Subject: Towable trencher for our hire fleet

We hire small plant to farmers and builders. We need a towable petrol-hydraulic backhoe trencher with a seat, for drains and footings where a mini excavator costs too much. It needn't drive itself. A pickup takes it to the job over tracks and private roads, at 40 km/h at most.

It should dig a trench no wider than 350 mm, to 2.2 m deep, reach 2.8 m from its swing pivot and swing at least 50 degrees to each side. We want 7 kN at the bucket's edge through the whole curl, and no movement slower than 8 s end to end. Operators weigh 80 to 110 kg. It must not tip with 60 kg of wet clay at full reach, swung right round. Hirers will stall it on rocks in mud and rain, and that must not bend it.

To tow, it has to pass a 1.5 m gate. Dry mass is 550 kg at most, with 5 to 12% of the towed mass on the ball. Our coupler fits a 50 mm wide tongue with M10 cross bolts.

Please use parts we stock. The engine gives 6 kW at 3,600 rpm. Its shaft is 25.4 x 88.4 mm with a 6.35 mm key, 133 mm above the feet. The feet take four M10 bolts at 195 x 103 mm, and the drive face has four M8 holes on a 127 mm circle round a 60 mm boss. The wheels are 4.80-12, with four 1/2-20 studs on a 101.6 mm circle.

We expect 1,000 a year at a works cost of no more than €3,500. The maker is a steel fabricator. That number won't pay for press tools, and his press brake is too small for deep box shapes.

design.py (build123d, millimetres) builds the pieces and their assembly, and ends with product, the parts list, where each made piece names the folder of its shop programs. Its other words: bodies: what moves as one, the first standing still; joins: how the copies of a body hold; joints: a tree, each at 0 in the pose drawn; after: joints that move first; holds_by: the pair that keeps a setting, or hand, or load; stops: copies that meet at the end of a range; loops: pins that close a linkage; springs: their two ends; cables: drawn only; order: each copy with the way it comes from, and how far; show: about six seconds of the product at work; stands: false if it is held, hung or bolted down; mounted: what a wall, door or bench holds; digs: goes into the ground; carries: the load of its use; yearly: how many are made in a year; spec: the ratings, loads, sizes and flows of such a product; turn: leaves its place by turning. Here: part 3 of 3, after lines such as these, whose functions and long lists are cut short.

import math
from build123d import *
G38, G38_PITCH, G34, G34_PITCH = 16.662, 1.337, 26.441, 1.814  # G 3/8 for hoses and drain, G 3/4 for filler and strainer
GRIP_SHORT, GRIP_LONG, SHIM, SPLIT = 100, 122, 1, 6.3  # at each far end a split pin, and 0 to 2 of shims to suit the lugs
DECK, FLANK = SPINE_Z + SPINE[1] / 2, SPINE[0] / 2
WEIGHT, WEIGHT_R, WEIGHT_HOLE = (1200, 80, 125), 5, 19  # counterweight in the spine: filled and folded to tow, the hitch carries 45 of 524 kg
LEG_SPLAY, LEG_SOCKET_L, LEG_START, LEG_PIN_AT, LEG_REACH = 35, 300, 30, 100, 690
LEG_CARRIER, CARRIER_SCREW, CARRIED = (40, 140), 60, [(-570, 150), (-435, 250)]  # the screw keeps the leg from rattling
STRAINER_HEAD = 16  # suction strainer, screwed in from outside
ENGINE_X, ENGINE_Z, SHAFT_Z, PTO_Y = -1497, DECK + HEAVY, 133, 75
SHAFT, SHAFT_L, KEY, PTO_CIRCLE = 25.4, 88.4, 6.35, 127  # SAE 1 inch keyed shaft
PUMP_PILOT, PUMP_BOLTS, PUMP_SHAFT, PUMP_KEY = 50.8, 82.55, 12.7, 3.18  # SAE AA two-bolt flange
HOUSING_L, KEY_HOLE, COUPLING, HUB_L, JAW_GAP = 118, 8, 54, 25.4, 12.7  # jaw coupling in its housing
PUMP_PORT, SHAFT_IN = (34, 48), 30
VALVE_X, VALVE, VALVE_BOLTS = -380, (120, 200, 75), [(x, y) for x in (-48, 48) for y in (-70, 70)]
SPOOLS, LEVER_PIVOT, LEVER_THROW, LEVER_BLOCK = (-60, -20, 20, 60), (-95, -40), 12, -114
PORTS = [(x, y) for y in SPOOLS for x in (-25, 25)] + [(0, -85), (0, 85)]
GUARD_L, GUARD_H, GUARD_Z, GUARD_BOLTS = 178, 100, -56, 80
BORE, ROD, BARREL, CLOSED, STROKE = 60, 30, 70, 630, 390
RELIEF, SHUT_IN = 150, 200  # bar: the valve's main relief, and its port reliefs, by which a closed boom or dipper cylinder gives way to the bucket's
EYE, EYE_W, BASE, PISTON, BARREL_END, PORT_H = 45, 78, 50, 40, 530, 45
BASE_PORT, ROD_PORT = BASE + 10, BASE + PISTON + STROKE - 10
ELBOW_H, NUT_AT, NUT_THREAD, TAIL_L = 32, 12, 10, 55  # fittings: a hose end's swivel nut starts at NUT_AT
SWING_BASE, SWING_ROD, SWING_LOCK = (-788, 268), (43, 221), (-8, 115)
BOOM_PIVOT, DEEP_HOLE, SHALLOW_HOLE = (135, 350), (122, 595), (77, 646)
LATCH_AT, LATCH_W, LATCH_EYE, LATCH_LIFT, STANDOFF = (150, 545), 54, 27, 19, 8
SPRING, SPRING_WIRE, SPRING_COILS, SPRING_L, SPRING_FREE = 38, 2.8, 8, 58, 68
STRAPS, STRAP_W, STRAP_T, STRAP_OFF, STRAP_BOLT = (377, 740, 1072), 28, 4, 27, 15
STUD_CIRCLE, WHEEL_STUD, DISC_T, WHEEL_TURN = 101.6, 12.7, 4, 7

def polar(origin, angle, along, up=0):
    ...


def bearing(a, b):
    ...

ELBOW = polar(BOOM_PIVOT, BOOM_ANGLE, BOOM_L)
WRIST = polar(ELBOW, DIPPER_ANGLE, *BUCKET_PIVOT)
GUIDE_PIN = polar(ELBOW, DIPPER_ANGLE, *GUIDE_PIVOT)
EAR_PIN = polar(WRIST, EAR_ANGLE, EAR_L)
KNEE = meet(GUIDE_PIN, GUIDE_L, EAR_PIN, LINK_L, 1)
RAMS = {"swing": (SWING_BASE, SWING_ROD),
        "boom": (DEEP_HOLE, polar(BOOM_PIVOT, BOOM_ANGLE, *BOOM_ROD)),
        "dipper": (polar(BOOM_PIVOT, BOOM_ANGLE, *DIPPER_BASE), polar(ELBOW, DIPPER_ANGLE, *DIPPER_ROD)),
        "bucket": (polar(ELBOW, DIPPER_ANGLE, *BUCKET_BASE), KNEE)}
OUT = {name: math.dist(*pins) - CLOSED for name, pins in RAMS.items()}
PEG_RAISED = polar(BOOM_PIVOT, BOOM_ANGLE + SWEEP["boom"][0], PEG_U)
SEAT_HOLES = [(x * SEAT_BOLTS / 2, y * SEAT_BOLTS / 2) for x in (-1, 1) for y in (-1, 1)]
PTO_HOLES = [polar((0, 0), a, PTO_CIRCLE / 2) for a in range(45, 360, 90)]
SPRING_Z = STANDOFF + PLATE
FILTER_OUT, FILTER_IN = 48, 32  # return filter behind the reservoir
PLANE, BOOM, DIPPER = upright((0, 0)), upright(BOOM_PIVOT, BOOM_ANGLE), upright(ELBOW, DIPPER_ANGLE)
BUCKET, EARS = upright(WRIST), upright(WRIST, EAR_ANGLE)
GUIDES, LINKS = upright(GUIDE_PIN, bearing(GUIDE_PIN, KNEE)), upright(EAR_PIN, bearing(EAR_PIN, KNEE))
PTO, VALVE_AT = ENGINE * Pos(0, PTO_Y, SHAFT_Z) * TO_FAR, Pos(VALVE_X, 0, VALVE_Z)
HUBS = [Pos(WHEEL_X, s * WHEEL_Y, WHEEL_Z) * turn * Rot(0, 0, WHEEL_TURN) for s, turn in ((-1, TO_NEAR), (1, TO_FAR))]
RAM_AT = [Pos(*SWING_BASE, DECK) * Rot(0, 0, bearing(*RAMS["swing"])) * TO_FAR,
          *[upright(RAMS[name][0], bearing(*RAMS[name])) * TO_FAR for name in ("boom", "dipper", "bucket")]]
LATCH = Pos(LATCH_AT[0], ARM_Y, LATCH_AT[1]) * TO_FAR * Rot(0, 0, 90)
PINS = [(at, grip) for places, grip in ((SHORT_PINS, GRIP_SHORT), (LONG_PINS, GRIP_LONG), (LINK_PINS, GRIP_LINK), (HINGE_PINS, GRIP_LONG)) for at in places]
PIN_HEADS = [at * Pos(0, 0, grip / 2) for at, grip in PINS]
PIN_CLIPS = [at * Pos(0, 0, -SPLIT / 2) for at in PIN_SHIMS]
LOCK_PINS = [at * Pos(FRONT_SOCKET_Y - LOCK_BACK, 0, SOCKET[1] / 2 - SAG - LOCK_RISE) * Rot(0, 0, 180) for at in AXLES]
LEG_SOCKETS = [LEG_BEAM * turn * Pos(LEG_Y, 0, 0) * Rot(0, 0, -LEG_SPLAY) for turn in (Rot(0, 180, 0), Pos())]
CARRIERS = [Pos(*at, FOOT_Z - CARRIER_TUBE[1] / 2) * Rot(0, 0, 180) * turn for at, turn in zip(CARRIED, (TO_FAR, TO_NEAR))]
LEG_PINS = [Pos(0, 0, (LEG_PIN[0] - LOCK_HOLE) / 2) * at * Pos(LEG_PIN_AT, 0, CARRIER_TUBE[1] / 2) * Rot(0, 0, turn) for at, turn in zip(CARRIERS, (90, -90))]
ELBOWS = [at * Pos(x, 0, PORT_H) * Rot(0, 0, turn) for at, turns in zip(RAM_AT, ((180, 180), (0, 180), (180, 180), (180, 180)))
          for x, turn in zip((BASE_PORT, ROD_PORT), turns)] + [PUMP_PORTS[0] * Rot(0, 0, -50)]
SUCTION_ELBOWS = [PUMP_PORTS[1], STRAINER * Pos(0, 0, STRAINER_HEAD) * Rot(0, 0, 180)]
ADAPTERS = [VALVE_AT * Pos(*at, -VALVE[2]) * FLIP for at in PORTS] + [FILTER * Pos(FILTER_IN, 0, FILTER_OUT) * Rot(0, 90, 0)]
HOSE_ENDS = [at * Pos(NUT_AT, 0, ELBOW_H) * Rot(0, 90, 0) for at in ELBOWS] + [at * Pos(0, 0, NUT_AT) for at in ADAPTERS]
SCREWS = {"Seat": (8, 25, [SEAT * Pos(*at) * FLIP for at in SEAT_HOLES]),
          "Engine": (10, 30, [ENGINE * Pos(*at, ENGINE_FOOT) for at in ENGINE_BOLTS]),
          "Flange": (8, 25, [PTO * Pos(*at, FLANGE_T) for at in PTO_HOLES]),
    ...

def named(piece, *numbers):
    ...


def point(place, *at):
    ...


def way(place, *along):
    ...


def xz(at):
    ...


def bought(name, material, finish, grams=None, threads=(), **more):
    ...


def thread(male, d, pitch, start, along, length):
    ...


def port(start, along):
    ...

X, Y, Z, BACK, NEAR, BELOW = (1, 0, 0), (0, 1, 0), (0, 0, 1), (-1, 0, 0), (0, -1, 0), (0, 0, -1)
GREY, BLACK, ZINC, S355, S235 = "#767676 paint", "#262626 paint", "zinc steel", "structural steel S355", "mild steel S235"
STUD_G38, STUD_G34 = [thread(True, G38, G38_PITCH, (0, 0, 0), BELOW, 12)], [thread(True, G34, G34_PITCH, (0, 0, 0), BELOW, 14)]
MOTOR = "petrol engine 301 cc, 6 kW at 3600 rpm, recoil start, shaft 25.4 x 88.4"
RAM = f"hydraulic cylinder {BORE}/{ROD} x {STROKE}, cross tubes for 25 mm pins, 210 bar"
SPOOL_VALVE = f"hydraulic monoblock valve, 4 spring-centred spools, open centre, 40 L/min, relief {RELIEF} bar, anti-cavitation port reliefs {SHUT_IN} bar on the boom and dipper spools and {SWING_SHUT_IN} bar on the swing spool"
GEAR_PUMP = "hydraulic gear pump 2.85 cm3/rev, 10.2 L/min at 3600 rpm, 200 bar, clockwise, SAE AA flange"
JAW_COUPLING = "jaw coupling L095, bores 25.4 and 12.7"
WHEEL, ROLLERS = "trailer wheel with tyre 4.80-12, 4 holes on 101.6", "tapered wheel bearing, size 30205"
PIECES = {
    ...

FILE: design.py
    **{name: {"bought": size} for name, size in {
        "Seat nut": "ISO4035 M10", "Seat screw": "ISO4017 M10x20", "Weight bolt": "ISO4017 M16x120", "Weight nut": "ISO7040 M16",
        "Weight washer": "ISO7089 M16", "Weight screw": "ISO4017 M10x25", "Weight screw nut": "ISO4035 M10", "Cover bolt": "ISO4017 M8x20", "Cover nut": "ISO7040 M8",
        "Carrier screw": "ISO4017 M10x16", "Carrier nut": "ISO4035 M10", "Set screw": "ISO4026 M6x10", "Support bolt": "ISO4017 M10x35", "Support nut": "ISO7040 M10",
        "Spindle washer": "ISO7089 M20", "Latch washer": "ISO7089 M24"}.items()},
    **{f"{name} bolt": {"bought": f"ISO4017 M{d}x{length}"} for name, (d, length, _) in SCREWS.items()},
    **{f"{name} spring washer": bought(f"spring lock washer M{d}, DIN 127 B", ZINC, ZINC) for name, (d, _, _) in SCREWS.items()},
    **{name: bought(f"shim ring {size} x {SHIM}, steel, DIN 988", "steel", "steel") for name, size in (("Shim", "25 x 35"), ("Hinge shim", "30 x 42"))},

    "Swing washer": bought("large or penny washer ISO7093 M12, 37 x 3, zinc steel", "steel", ZINC),
    **{name: bought(f"R-clip {size} mm pin, DIN11024, zinc-plated", "spring steel", ZINC) for name, size in {
        "Lock clip": "3.2 mm, for 12 to 16", "Leg clip": "3.2 mm, for 12 to 16", "Transport clip": "4 mm, for 16 to 20", "Depth clip": "5 mm, for 20 to 26"}.items()},
    **{name: bought(f"grease nipple {size}, DIN 71412 A, straight", ZINC, ZINC, None, [thread(True, d, 1, (0, 0, 0), BELOW, 5.5)])
       for name, size, d in (("Grease nipple", "M10x1", 10), ("Bush nipple", "M6", 6))},
    "Bronze bush": bought("solid bronze flanged bush ISO 4379, 30 x 38 x 40, flange 46 x 4, with grease grooves", "cast tin bronze CuSn12", "bronze"),
    "Tyre": bought(WHEEL, "rubber", "black rubber", 4500),
    "Rim": bought(WHEEL, "steel", "#e2e2e2 paint", 4500),
    "Hub": bought("trailer idler hub, 4 studs 1/2-20 on 101.6, for 30205 bearings", "cast iron", "#d0d0d0 paint", None,
                  [thread(True, WHEEL_STUD, 1.27, polar((0, 0), a, STUD_CIRCLE / 2), Z, 24) for a in range(0, 360, 90)]),
    "Bearing cup": bought(ROLLERS, "bearing steel 100Cr6", "ground steel", 50),
    "Bearing cone": bought(ROLLERS, "bearing steel 100Cr6", "ground steel", 100),
    "Hub seal": bought("rotary shaft seal 35 x 52 x 7, type AS, nbr", "rubber NBR", "black rubber", 18),
    "Castle nut": bought("castle nut DIN 937 M20x1.5", "steel", ZINC, None, [thread(False, 20, 1.5, (0, 0, 0), Z, 13)]),
    **{name: bought(f"split pin ISO 1234 {size}, opened after fitting", "mild steel", ZINC, set=True)
       for name, size in (("Spindle split pin", "4 x 36"), ("Split pin", "6.3 x 45"), ("Hinge split pin", "6.3 x 50"))},
    "Dust cap": bought("hub grease cap 52 mm", "steel", ZINC),
    "Wheel nut": bought("wheel nut 1/2-20", "steel", ZINC, None, [thread(False, WHEEL_STUD, 1.27, (0, 0, 0), Z, 14)]),  # its seat is a cone
    "Seat": bought("high-back pan seat, vinyl on foam, steel pan", "steel pan, vinyl", "#1c1c1c plastic", 5000, [thread(False, 8, 1.25, at, Z, 18) for at in SEAT_HOLES]),
    "Engine block": bought(MOTOR, "cast aluminium", "aluminium", 20000, [thread(False, 8, 1.25, (x, PTO_Y, SHAFT_Z + z), NEAR, 20) for x, z in PTO_HOLES]),
    "Engine covers": bought(MOTOR, "pressed steel", "#1e1e1e paint", 3500),
    "Engine tank": bought(MOTOR, "steel", "#1e1e1e paint", 1500),
    "Engine shaft": bought(MOTOR, "forged steel", "steel"),
    "Engine key": bought("square key 6.35 x 6.35 x 25", "steel C45", "steel"),
    "Pump key": bought("square key 3.18 x 3.18 x 25", "steel C45", "steel"),
    **{name: bought(JAW_COUPLING, "sintered steel", "blackened steel", None, [thread(False, 6, 1, (0, COUPLING / 2, 0), NEAR, (COUPLING - size) / 2)])
       for name, size in (("Engine hub", SHAFT + KEY), ("Pump hub", PUMP_SHAFT + PUMP_KEY))},
    "Spider": bought(JAW_COUPLING, "rubber NBR", "black rubber"),
    "Pump": bought(GEAR_PUMP, "aluminium", "aluminium", 1500, [port((0, s * PUMP_PORT[0], PUMP_PORT[1]), (0, -s, 0)) for s in (-1, 1)]),
    "Pump shaft": bought(GEAR_PUMP, "steel", "steel"),
    "Valve": bought(SPOOL_VALVE, "cast iron", "#1e1e1e paint", 9000, [
        *[port((*at, -VALVE[2]), Z) for at in PORTS], *[thread(False, 10, 1.5, at, BELOW, 20) for at in VALVE_BOLTS],
        *[thread(False, 8, 1.25, (LEVER_BLOCK, s * GUARD_BOLTS / 2, GUARD_Z), X, 16) for s in (-1, 1)]]),
    "Lever": bought(SPOOL_VALVE, "steel", ZINC),
    "Cylinder barrel": bought(RAM, "steel", GREY, None, [port((x, 0, PORT_H), BELOW) for x in (BASE_PORT, ROD_PORT)]),
    "Cylinder rod": bought(RAM, "steel, hard chromed", "chrome"),
    "Hose elbow": bought("adjustable hydraulic elbow G 3/8 with its O-ring, to G 3/8 male with 60 degree cone, 315 bar", "steel", ZINC, None,
                         [*STUD_G38, thread(True, G38, G38_PITCH, (NUT_AT, 0, ELBOW_H), X, NUT_THREAD)]),
    "Suction elbow": bought("adjustable elbow G 3/8 with its O-ring, tail for a DN13 hose and worm-drive clip", "steel", ZINC, None, STUD_G38),
    "Hose adapter": bought("hydraulic adapter G 3/8 with its captive seal, to G 3/8 male with 60 degree cone, 315 bar", "steel", ZINC, None,
                           [*STUD_G38, thread(True, G38, G38_PITCH, (0, 0, NUT_AT), Z, NUT_THREAD)]),
    "Hose end": bought("crimped end of a DN6 hydraulic hose, G 3/8 swivel, 225 bar", "steel", ZINC, None, [thread(False, G38, G38_PITCH, (0, 0, 0), Z, NUT_THREAD)]),
    "Strainer": bought("tank-mounted suction strainer G 3/4 with its captive seal, G 3/8 port, 150 micron, 15 L/min", "steel", ZINC, None, [*STUD_G34, port((0, 0, STRAINER_HEAD), BELOW)]),
    "Return filter": bought("spin-on return filter with head and sealed adjustable stud, G 3/8, 25 micron", "aluminium, steel", "#303030 paint", 900, [*STUD_G38, port((FILTER_IN, 0, FILTER_OUT), BACK)]),
    "Filler plug": bought("vented filler plug G 3/4 with dipstick and O-ring", "steel", "#8a8a8a paint", None, STUD_G34),
    "Drain plug": bought("screw plug DIN908 G3/8, steel, hexagon socket 8", "steel", ZINC, 25, STUD_G38),
    "Sealing ring": bought("flat sealing ring DIN 7603 17 x 21 x 1.5, copper", "copper", "copper"),
}

PIN_NAMES = named("Short pin", 1, 2, 3, 4) + named("Long pin", 1, 2, 3) + named("Link pin", 1, 2, 3, 4) + named("Hinge pin", 1, 2)
SHIM_NAMES = named("Shim", *range(1, 12)) + named("Hinge shim", 1, 2)
# the boom cylinder's base pin is moved by hand between the deep and the shallow hole, so it has a clip
CLIP_NAMES = named("Split pin", 1, 2, 3, 4) + ["Depth clip-1"] + named("Split pin", *range(5, 11)) + named("Hinge split pin", 1, 2)


def pinned(*numbers):
    return [name for n in numbers for name in (PIN_NAMES[n - 1], SHIM_NAMES[n - 1], CLIP_NAMES[n - 1], f"Grease nipple-{n}")]


# each weldment in the order of its MIG welds: copy, the way it comes from, what it is welded to
BOOM_UP, DIPPER_OUT, EAR_OUT = way(BOOM, *Y), way(DIPPER, *Y), way(EARS, *Y)
WELDS = {
    # the bosses are welded to the reservoir's open halves and tapped; these are washed, and only then welded shut
    "tank floor": ["Tank tray-1", ("Port boss-1", BELOW, "Tank tray-1")],
    "tank top": ["Tank cover-1", ("Filler neck-1", Z, "Tank cover-1"), ("Strainer boss-1", Y, "Tank cover-1"), ("Port boss-2", Y, "Tank cover-1"),
                 ("Seat doubler-1", Z, "Tank cover-1"), ("Seat post-1", Z, "Seat doubler-1")],
    "reservoir": ["@tank floor", ("@tank top", Z, "Tank tray-1")],
    "leg beam": ["Leg beam-1", *[(f"Leg socket-{n}", way(at, *X), "Leg beam-1") for n, at in enumerate(LEG_SOCKETS, 1)]],
    "frame": ["Spine-1", ("Towing socket-1", X, "Spine-1"), ("@leg beam", BELOW, "Towing socket-1", "Spine-1"),
              *[(f"Leg gusset-{n}", BELOW, "Spine-1", "Leg beam-1") for n in (1, 2)],
              *[row for n, side in ((1, NEAR), (2, Y)) for row in (
                  (f"Digging socket-{n}", side, "Spine-1"), (f"Gusset-{n}", side, "Spine-1", f"Digging socket-{n}"),
                  (f"Gusset-{n + 2}", side, "Spine-1", f"Digging socket-{n}"))],
              ("Foot plate-1", NEAR, "Spine-1", "Towing socket-1"), ("Far foot plate-1", Y, "Spine-1", "Towing socket-1"),
              *[(f"Leg carrier-{n}", BELOW, "Far foot plate-1") for n in (1, 2)],
              ("Lower lug-1", Z, "Spine-1", "Towing socket-1"), ("Swing bush-1", Z, "Lower lug-1"),
              *[row for n, side in ((1, NEAR), (2, Y)) for row in (
                  (f"Tower side-{n}", side, "Spine-1"), (f"Tower post-{n}", side, f"Tower side-{n}", "Lower lug-1"))],
              ("Tower web-1", Z, "Lower lug-1", "Spine-1", "Tower post-1", "Tower post-2"),
              ("Upper lug-1", Z, "Tower post-1", "Tower post-2", "Tower side-1", "Tower side-2", "Tower web-1"), ("Swing bush-2", Z, "Upper lug-1"),
              ("Lower anchor-1", Y, "Spine-1"), ("Anchor block-1", Z, "Spine-1"), ("Anchor web-1", Z, "Lower anchor-1"), ("Upper anchor-1", Z, "Anchor block-1", "Anchor web-1"),
              ("Tongue-1", Z, "Spine-1"), ("Engine plate-1", Z, "Spine-1")],
    "latch": ["Latch-1", ("Latch guide-1", Y, "Latch-1"), ("Latch handle-1", Y, "Latch-1")],
    "cover": ["Cylinder cover-1", ("Toe plate-1", Z, "Cylinder cover-1")],
    **{f"leg {n}": [f"Leg extension-{n}", (f"Leg-{n}", Y, f"Leg extension-{n}"), (f"Leg pad-{n}", Y, f"Leg-{n}"), (f"Leg spade-{n}", Y, f"Leg pad-{n}")] for n in (1, 2)},
    **{f"guide {n}": [f"Guide link-{n}", *[(bush, side, f"Guide link-{n}") for bush in named("Guide bush", n, n + 2)]] for n, side in ((1, NEAR), (2, Y))},
    **{f"ear {n}": [f"Bucket ear-{n}", *[(bush, side, f"Bucket ear-{n}") for bush in named("Ear bush", n, n + 2)]] for n, side in ((1, NEAR), (2, Y))},
    "links": ["Link spacer-1", *[row for n, side in ((1, NEAR), (2, Y)) for row in ((f"Bucket link-{n}", side, "Link spacer-1"), (f"Link bush-{n}", side, f"Bucket link-{n}"))]],
    "seat base": ["Seat plate-1", ("Seat spigot-1", BELOW, "Seat plate-1")],
    "pump bracket": ["Coupling housing-1", ("Engine flange-1", NEAR, "Coupling housing-1"), ("Pump flange-1", Y, "Coupling housing-1")],
    **{f"axle {n}": [f"Axle-{n}", (f"Spindle-{n}", side, f"Axle-{n}")] for n, side in ((1, NEAR), (2, Y))},
    **{f"{name} cheek {n}": [f"{name} cheek-{n}", *[(bush, side, f"{name} cheek-{n}") for bush in named(pin, n, n + 2) + named(hinge, n)]]
       for name, pin, hinge in (("Swing", "Pin bush", "Hinge bush"), ("Dipper", "Dipper pin bush", "Dipper hinge bush")) for n, side in ((1, NEAR), (2, Y))},
    "bracket": ["Swing sleeve-1", ("Swing web-3", BELOW, "Swing sleeve-1"), ("Swing web-1", BELOW, "Swing sleeve-1"), ("Swing web-2", Z, "Swing sleeve-1"),
                ("@Swing cheek 1", NEAR, *named("Swing web", 1, 2, 3)), ("@Swing cheek 2", Y, *named("Swing web", 1, 2, 3)),
                *[(name, Y, "Swing cheek-2") for name in ("Swing arm-1", "Swing arm-2", "Latch stud-1", "Parking peg-1")]],
    "boom": ["Boom tube-1", *[(name, side, "Boom tube-1") for name, side in (
        ("Boom sleeve-1", NEAR), ("Boom sleeve-2", NEAR), ("Boom anchor-1", NEAR), ("Boom anchor-2", Y), ("Latch peg-1", Y))]],
    "dipper": ["Dipper tube-1", *[(name, side, "Dipper tube-1") for name, side in (
        ("Dipper sleeve-1", NEAR), ("Dipper sleeve-2", NEAR), ("@Dipper cheek 1", NEAR), ("@Dipper cheek 2", Y))]],
    "bucket": ["Bucket shell-1", ("Cutting edge-1", Z, "Bucket shell-1"), ("Mount plate-1", EAR_OUT, "Bucket shell-1"),
               ("Bucket brace-1", NEAR, "Bucket shell-1", "Mount plate-1"), ("@ear 1", EAR_OUT, "Mount plate-1"), ("@ear 2", EAR_OUT, "Mount plate-1"),
               *[row for n, side in ((1, NEAR), (2, Y)) for row in (
                   (f"Bucket side-{n}", side, "Bucket shell-1", "Cutting edge-1", "Mount plate-1", "Bucket brace-1"),
                   (f"Wear strip-{n}", side, f"Bucket side-{n}"))]],
}


def members(name):
    """The copies that a name stands for: itself, or all of a weldment."""
    return [m for row in WELDS[name[1:]] for m in members(row if isinstance(row, str) else row[0])] if name[0] == "@" else [name]


def put(names, along=None, travel=60):
    return {"put": [names] if isinstance(names, str) else names, **({"from": along, "travel": travel} if along else {})}


def welded(name):
    first, *rows = WELDS[name]
    return [put(first), *[put(row[0], row[1], 280) for row in rows]]


def screwed(name, along, travel, *numbers):
    numbers = numbers or range(1, len(SCREWS[name][2]) + 1)
    return [put(named(f"{name} spring washer", *numbers), along, 10), put(named(f"{name} bolt", *numbers), along, travel)]


def pin_steps(*numbers):
    return [step for n in numbers for step in (
        put(PIN_NAMES[n - 1], way(PIN_HEADS[n - 1], *Z), PINS[n - 1][1] + 30), put(SHIM_NAMES[n - 1], way(PIN_HEADS[n - 1], *BELOW), 20),
        put(CLIP_NAMES[n - 1], way(PIN_CLIPS[n - 1], *BACK), 50), put(f"Grease nipple-{n}", way(PIN_HEADS[n - 1], *Z), 20))]


def ram_steps(n, along):
    return [{"group": f"cylinder {n}", "steps": [put([f"Cylinder barrel-{n}", f"Cylinder rod-{n}"]), put(named("Hose elbow", 2 * n - 1, 2 * n), way(RAM_AT[n - 1], *Z), 30)]},
            put(f"@cylinder {n}", along, 180)]


def wheel_steps(n, out, inward):
    return [{"group": f"hub {n}", "steps": [put(f"Hub-{n}"), put(named("Bearing cup", 2 * n - 1) + named("Bearing cone", 2 * n - 1), inward),
                                          put(f"Hub seal-{n}", inward), put(named("Bearing cup", 2 * n) + named("Bearing cone", 2 * n), out)]},
            put(f"@axle {n}", out, 260), put(f"Lock pin-{n}", Z, 90), put(f"Lock clip-{n}", way(LOCK_PINS[n - 1], *BACK), 45),
            put(f"@hub {n}", out, 120), put(f"Spindle washer-{n}", out), put(f"Castle nut-{n}", out), put(f"Spindle split pin-{n}", way(HUBS[n - 1], *BACK)),
            put(f"Dust cap-{n}", out), put([f"Rim-{n}", f"Tyre-{n}"], out, 140), put(named("Wheel nut", *range(4 * n - 3, 4 * n + 1)), out)]


def leg_steps(n):
    return [{"put": [f"@leg {n}"], "path": [(LEG_START - LEG_CARRIER[1] - 2, 0, 0), (0, 0, -150)]},
            put(f"Leg pin-{n}", way(LEG_PINS[n - 1], *Z), 100), put(f"Leg clip-{n}", way(LEG_PINS[n - 1], *X), 45),
            {"group": f"carrier screw {n}", "steps": [put(f"Carrier screw-{n}"), put(f"Carrier nut-{n}", way(CARRIERS[n - 1], *BELOW))]},
            put(f"@carrier screw {n}", way(CARRIERS[n - 1], *Z), 20)]


ORDER = [
    *[{"group": name, "steps": welded(name)} for name in WELDS if name != "frame"], *welded("frame"), put("@reservoir", Z),
    put("Counterweight-1", BACK, WEIGHT[0] + 20), put("Weight bolt-1", NEAR, 140), put("Weight washer-1", Y), put("Weight nut-1", Y),
    {"group": "weight screw", "steps": [put("Weight screw-1"), put("Weight screw nut-1", NEAR)]}, put("@weight screw", Y, 30),
    *wheel_steps(1, NEAR, Y), *wheel_steps(2, Y, NEAR),
    {"group": "swing bracket", "steps": [
        put("@bracket"), put("Bronze bush-1", Z), put("Bronze bush-2", BELOW), put("Bush nipple-1", BACK, 20),
        {"group": "sprung latch", "steps": [put("@latch"), {"put": ["Latch spring-1"], "path": [(0, 42, 0), (60, 0, 0)]}]}, put("@sprung latch", Y, 100),
        {"put": ["Latch washer-1"], "path": [(0, 20, 0), (60, 0, 0)]}, put("Split pin-11", way(LATCH, *BACK))]},
    put("@swing bracket", X, 200), put("Swing pin-1", Z, 330), put("Swing washer-1", Z), put("Swing washer-2", BELOW),
    *screwed("Swing", Z, 40, 1), *screwed("Swing", BELOW, 40, 2),
    *ram_steps(1, Y), *pin_steps(1, 2),
    put("Sealing ring-1", BELOW), put("Drain plug-1", BELOW), put("Filler plug-1", Z, 200), put("Strainer-1", Y, 130), put("Suction elbow-2", Y),
    put("Return filter-1", Y), put("Hose adapter-11", X, 30),
    {"group": "power unit", "steps": [
        put(["Engine block-1", "Engine covers-1", "Engine tank-1", "Engine shaft-1"]), put("Engine key-1", Y),
        put(["Engine hub-1", "Spider-1"], Y, 80), put("Set screw-1", BELOW),
        {"group": "pump", "steps": [put(["Pump-1", "Pump shaft-1"]), put("Pump key-1", BELOW, 20), put("@pump bracket", NEAR), *screwed("Pump", Y, 100),
                                    put("Pump hub-1", NEAR, 140), put("Set screw-2", BELOW)]},
        put("@pump", Y, 120), *screwed("Flange", Y, 30), put("Hose elbow-9", Z), put("Suction elbow-1", BELOW)]},
    put("@power unit", Z), *screwed("Engine", Z, 31),
    {"group": "seat", "steps": [put("@seat base"), put("Seat-1", Z), *screwed("Seat", BELOW, 40)]},
    put("@seat", Z, 140), {"group": "seat screw", "steps": [put("Seat screw-1"), put("Seat nut-1", NEAR)]}, put("@seat screw", Y),
    put("Valve support-1", Z), put(named("Support bolt", 1, 2, 3, 4), Z),

    *[{"put": named("Support nut", n, n + 2), "path": [(0, 0, -25), (0, y, 0)]} for n, y in ((1, -60), (2, 60))],
    {"group": "controls", "steps": [put(["Valve-1", *named("Lever", 1, 2, 3, 4)]), put(named("Hose adapter", *range(1, 11)), BELOW),
                                    put("Valve guard-1", BACK, 200), *screwed("Guard", BACK, 30)]},
    put("@controls", BACK, 190), *screwed("Valve", Z, 40),
    put("@boom", X, 200), *pin_steps(12), *ram_steps(2, Z), *pin_steps(5, 3),
    put("@dipper", X, 200), *pin_steps(13), *ram_steps(3, BOOM_UP), *pin_steps(4, 6),
    put("@bucket", BELOW, 130), *pin_steps(10), *ram_steps(4, DIPPER_OUT), *pin_steps(7),
    put("@links", X, 150), put(named("Bush nipple", 2, 3), way(LINKS, *X), 20), *pin_steps(11), put("@guide 1", NEAR), put("@guide 2", Y), *pin_steps(8, 9),
    *[put(f"Hose end-{n}", way(at, *Z), 50 if n in range(10, 20) else 15) for n, at in enumerate(HOSE_ENDS, 1)],
    {"put": ["@cover"], "path": [(15, 0, 0), (0, 0, 170)]}, put(named("Cover bolt", 1, 2, 3, 4), Z, 170), put(named("Cover nut", 1, 2, 3, 4), BELOW, 20),
    put(named("Hose strap", 1, 2, 3), NEAR, 80), *screwed("Strap", way(BOOM, *NEAR), 20),
    *leg_steps(2), *leg_steps(1), put(named("Transport pin", 1, 2, 3), Z, 180), put(named("Transport clip", 1, 2, 3), NEAR, 60),
]


def ram_joints(name, n, on, at, axis):
    return [{"name": f"{name} barrel", "type": "hinge", "on": on, "moves": f"{name} barrel", "at": at, "axis": axis},
            {"name": f"{name} ram", "type": "slide", "on": f"{name} barrel", "moves": f"{name} rod", "at": at, "axis": way(RAM_AT[n - 1], *X),
             "range": [-OUT[name], STROKE - OUT[name]], "holds_by": [f"Cylinder barrel-{n}", f"Cylinder rod-{n}"]}]  # held by the oil that the centred valve shuts in


def hinge(name, on, at, axis=NEAR, **more):
    return {"name": name, "type": "hinge", "on": on, "moves": name, "at": at, "axis": axis, **more}


def hose(*through, d=13, finish="black rubber"):
    return {"d": d, "finish": finish, "through": list(through)}


def leaves(body, place, elbow=True, sign=1):
    """Where a hose leaves its fitting, or with sign -1 enters it."""
    return [body, point(place, TAIL_L, 0, ELBOW_H), way(place, sign, 0, 0)] if elbow else [body, point(place, 0, 0, TAIL_L), way(place, 0, 0, sign)]


def on_boom(along, up, out=57, heading=X):
    return ["boom", point(BOOM, along, up, out), way(BOOM, *heading)]


def bundle(a=0, b=0):
    """Through the tower and round the near side of the swing bracket."""
    return [["frame", (-165, -5 + a, 408 + b), (1, -0.4, -0.5)], ["swing", (40, -108 + a, 335 + b), X], on_boom(125, -20 + b, 78 - a)]

def arm_hose(n, *through):
    """From the valve's work port n to the cylinder's elbow n."""
    a, b = polar((0, 0), 60 * n, 14)
    return hose(leaves("frame", ADAPTERS[n - 1], False), ["frame", (-290, a * 2, 500 + b), (1, 0, -0.8)], *bundle(a, b), *through,
                leaves(f"{list(RAMS)[(n - 1) // 2]} barrel", ELBOWS[n - 1], sign=-1))


def swing_hose(n, z, *through):
    """Along the cover, between the anchors, and in a loop round them to the cover's open rear end."""
    return hose(leaves("frame", ADAPTERS[n - 1], False), ["frame", (-570, 84, z + 85), BACK], ["frame", (-780, 84, z), BACK], ["frame", (-910, 215, z), Y],
                *through, leaves("swing barrel", ELBOWS[n - 1], sign=-1))


def bucket_hose(n, up, out, *through):
    return arm_hose(n, *[on_boom(x, up) for x in (*STRAPS, 1330)], on_boom(1540, 85, 50, (1, 0.8, -0.3)),
                    ["dipper", point(DIPPER, -150, 130, out), DIPPER_OUT], ["dipper", point(DIPPER, -100, 300, out / 2), way(DIPPER, 1, 1, 0)], *through)


HOSES = [
    hose(leaves("frame", SUCTION_ELBOWS[1]), leaves("frame", SUCTION_ELBOWS[0], sign=-1), d=21),
    hose(leaves("frame", ELBOWS[8]), ["frame", (-1425, 150, 450), BELOW], ["frame", (-1330, 70, 320), X], ["frame", (-900, 62, 330), X],
         ["frame", (-640, 66, 350), X], ["frame", (-390, 85, 560), Z], leaves("frame", ADAPTERS[9], False, -1)),
    hose(leaves("frame", ADAPTERS[8], False), ["frame", (-520, 20, 445), (-1, 0.4, -0.3)], ["frame", (-750, 66, 366), BACK],
         ["frame", (-845, 110, 450), (0, 0.5, 1)], leaves("frame", ADAPTERS[10], False, -1)),
    swing_hose(1, 350),
    swing_hose(2, 330, ["swing barrel", point(RAM_AT[0], 0, 25, 60), way(RAM_AT[0], *X)]),
    arm_hose(3, on_boom(290, 60, 100, (1, 1, 0)), ["boom barrel", point(RAM_AT[1], 205, -48, 35), way(RAM_AT[1], -0.7, 0.7, 0.8)]),
    arm_hose(4, on_boom(235, 110, 60, (0.6, 1, 0))),
    arm_hose(5, on_boom(STRAPS[0], 30), on_boom(640, 190, 62, (1, 0.7, 0))),
    arm_hose(6, *[on_boom(x, 12) for x in STRAPS[:2]], on_boom(1020, 120, 62, (0.6, 1, 0))),
    bucket_hose(7, -8, 28),
    bucket_hose(8, -26, -28, ["bucket barrel", point(RAM_AT[3], 60, -18, 98), way(RAM_AT[3], *X)]),
    hose(*bundle(), d=46, finish="#555555 plastic"),  # the six hoses of the arm lie in this sleeve
]

RAM_PUSH, RAM_PULL = (RELIEF / 10 * math.pi * (BORE ** 2 - rod ** 2) / 4 for rod in (0, ROD))
LATCH_TURN = [-bearing(LATCH_AT, PEG_RAISED) - 90, 0]
product = {
    "name": "Towable backhoe trencher",
    "yearly": 1000,
    "pieces": PIECES,
    "bodies": {
        "frame": ["Spine-1"],
        "crank": ["Engine shaft-1", "Engine key-1", "Engine hub-1", "Spider-1", "Pump hub-1", "Pump key-1", "Pump shaft-1", "Set screw-1", "Set screw-2"],
        **{f"wheel {n}": [f"Hub-{n}", f"Hub seal-{n}", f"Dust cap-{n}", f"Rim-{n}", f"Tyre-{n}", *named("Bearing cup", 2 * n - 1, 2 * n),
                          *named("Wheel nut", *range(4 * n - 3, 4 * n + 1))] for n in (1, 2)},
        **{f"{name} lever": [f"Lever-{n}"] for n, name in enumerate(RAMS, 1)},
        # each pin goes with its outer lugs, though it is free to turn in them
        "swing": [*members("@bracket"), "Bronze bush-1", "Bronze bush-2", "Bush nipple-1", "Latch spring-1", "Latch washer-1", "Split pin-11", *pinned(2, 5, 12)],
        "latch": members("@latch"),
        "boom": [*members("@boom"), *named("Hose strap", 1, 2, 3), *named("Strap bolt", 1, 2, 3), *named("Strap spring washer", 1, 2, 3), *pinned(3, 4)],
        "dipper": [*members("@dipper"), *pinned(6, 7, 13)],
        "guides": [*members("@guide 1"), *members("@guide 2"), *pinned(8, 9)],
        "links": [*members("@links"), *named("Bush nipple", 2, 3)],
        "bucket": [*members("@bucket"), *pinned(10, 11)],
        **{f"{name} barrel": [f"Cylinder barrel-{n}", *named("Hose elbow", 2 * n - 1, 2 * n), *named("Hose end", 2 * n - 1, 2 * n)] for n, name in enumerate(RAMS, 1)},
        **{f"{name} rod": [f"Cylinder rod-{n}"] for n, name in enumerate(RAMS, 1)}},
    "joins": [
        *[[members(row[0])[0], other, "weld"] for rows in WELDS.values() for row in rows[1:] for other in row[2:]], ["Tank tray-1", "Spine-1", "weld"],
        # the drop pins hang by their bends; for towing, the three stowed ones lock swing, dipper and bucket
        *[[f"Transport pin-{n}", "Lower anchor-1", "rests"] for n in (1, 2)], ["Transport pin-3", "Upper lug-1", "rests"], *[[f"Lock pin-{n}", "Towing socket-1", "rests"] for n in (1, 2)],
        # the axles, and the pins that are moved by hand, lie with play in their sockets and holes, kept in by pin and clip
        *[[f"{name}-{n}", on, "rests"] for n in (1, 2) for name, on in (("Axle", "Towing socket-1"), ("Leg pin", f"Leg carrier-{n}"))],
        *[["Long pin-1", bush, "rests"] for bush in named("Pin bush", 1, 2)],
        *[[f"Bronze bush-{n}", "Swing sleeve-1", "press"] for n in (1, 2)],
        *[[name, f"Hub-{n}", "press"] for n in (1, 2) for name in (f"Hub seal-{n}", f"Dust cap-{n}", *named("Bearing cup", 2 * n - 1, 2 * n))],
        *[[f"{name} clip-{n}", f"{name} pin-{n}", "snap"] for name in ("Lock", "Transport", "Leg") for n in (1, 2)],
        ["Transport clip-3", "Transport pin-3", "snap"], ["Depth clip-1", "Long pin-1", "snap"]],
    "joints": [
        hinge("crank", "frame", point(PTO, 0, 0, 0), Y),
        *[hinge(f"wheel {n}", "frame", point(at, 0, 0, 0), Y) for n, at in enumerate(HUBS, 1)],
        # the valve's own springs centre the levers, and each works its ram through the oil
        *[hinge(f"{name} lever", "frame", point(VALVE_AT, LEVER_PIVOT[0], y, LEVER_PIVOT[1]), Y, range=[-LEVER_THROW, LEVER_THROW], holds_by="hand")
          for n, (name, y) in enumerate(zip(RAMS, SPOOLS), 1)],
        # the rams' strokes bound these hinges; the boom's ram can also be pinned in the upper hole, for shallow digging
        hinge("swing", "frame", (0, 0, DECK), Z), hinge("boom", "swing", xz(BOOM_PIVOT)), hinge("dipper", "boom", xz(ELBOW)), hinge("bucket", "dipper", xz(WRIST)),
        hinge("guides", "dipper", xz(GUIDE_PIN)), hinge("links", "bucket", xz(EAR_PIN)),
        # the spring presses the latch on its stud's collar, and a peg in its eye keeps it from turning: the parking peg, or the boom's,
        # which holds the boom up; pulled out, it swings further than from peg to peg
        {"name": "latch", "type": "turn-slide", "on": "swing", "moves": "latch", "at": point(LATCH, 0, 0, 0), "axis": Y,
         "range": {"slide": [0, LATCH_LIFT], "turn": LATCH_TURN}, "after": {"latch.slide": LATCH_LIFT}, "holds_by": ["Latch-1", "Latch stud-1"]},
        *ram_joints("swing", 1, "frame", (*SWING_BASE, DECK), Z),
        *[joint for n, name, on in ((2, "boom", "swing"), (3, "dipper", "boom"), (4, "bucket", "dipper")) for joint in ram_joints(name, n, on, xz(RAMS[name][0]), NEAR)]],
    "loops": [{"between": ["swing rod", "swing"], "at": (*SWING_ROD, DECK), "axis": Z}, {"between": ["links", "guides"], "at": xz(KNEE), "axis": NEAR},
              *[{"between": [f"{name} rod", body], "at": xz(RAMS[name][1]), "axis": NEAR} for name, body in (("boom", "boom"), ("dipper", "dipper"), ("bucket", "guides"))]],
    "stops": [{"joint": f"{name} ram", "at": at, "between": [f"Cylinder rod-{n}", f"Cylinder barrel-{n}"]} for n, name in enumerate(RAMS, 1) for at in (-OUT[name], STROKE - OUT[name])]
    + [{"joint": "latch.slide", "at": at, "between": pieces} for at, pieces in ((0, ["Latch-1", "Latch stud-1"]), (LATCH_LIFT, ["Latch guide-1", "Latch washer-1"]))],
    "springs": [{"copy": "Latch spring-1", "from": ["latch", point(LATCH, 0, 0, SPRING_Z)], "to": ["swing", point(LATCH, 0, 0, SPRING_Z + SPRING_L)]}],
    "cables": HOSES,
    "order": ORDER,
    "show": [{"move": {"boom lever": 10, "dipper lever": -10, "bucket lever": -10, "dipper ram": -200, "bucket ram": -340, "boom ram": 90, "crank": 720}, "seconds": 1.5},
             {"move": {"dipper lever": 10, "bucket lever": 10, "boom ram": 140, "dipper ram": -80, "bucket ram": -90, "crank": 1440}, "seconds": 1.5},
             {"move": {"boom lever": -10, "boom ram": -10, "dipper ram": -45, "bucket ram": 0, "crank": 2160}, "seconds": 1.2},
             {"move": {"boom lever": 0, "dipper lever": 0, "bucket lever": 0, "swing lever": 10, "swing ram": 150, "crank": 2880}, "seconds": 1.2},
             {"move": {"swing lever": 0, "dipper lever": -10, "bucket lever": -10, "dipper ram": -160, "bucket ram": -365, "crank": 3600}, "seconds": 1}],
    "stands": False, "mounted": ["Tongue-1"],
    "digs": members("@bucket"),
    "carries": [{"on": ["Seat-1"], "newtons": 1100}],
    "spec": {"size": [3880, 1345, 1680], "grams": 505000,
             "work": [{"drive": f"{name} ram", "by": "fluid", "out": name, "travel": travel, "newtons": torque, "rated": force} for name, travel, torque, force in (
                 ("swing", 120, 2e6, RAM_PULL), ("boom", 90, 3e6, RAM_PULL), ("dipper", 90, 3e6, RAM_PUSH), ("bucket", 120, 2.8e6, RAM_PUSH))],
             "loads": [{"on": "Cutting edge-1", "newtons": 6000, "way": BELOW}, {"in": "Cylinder barrel-2", "bar": SHUT_IN}]},
}
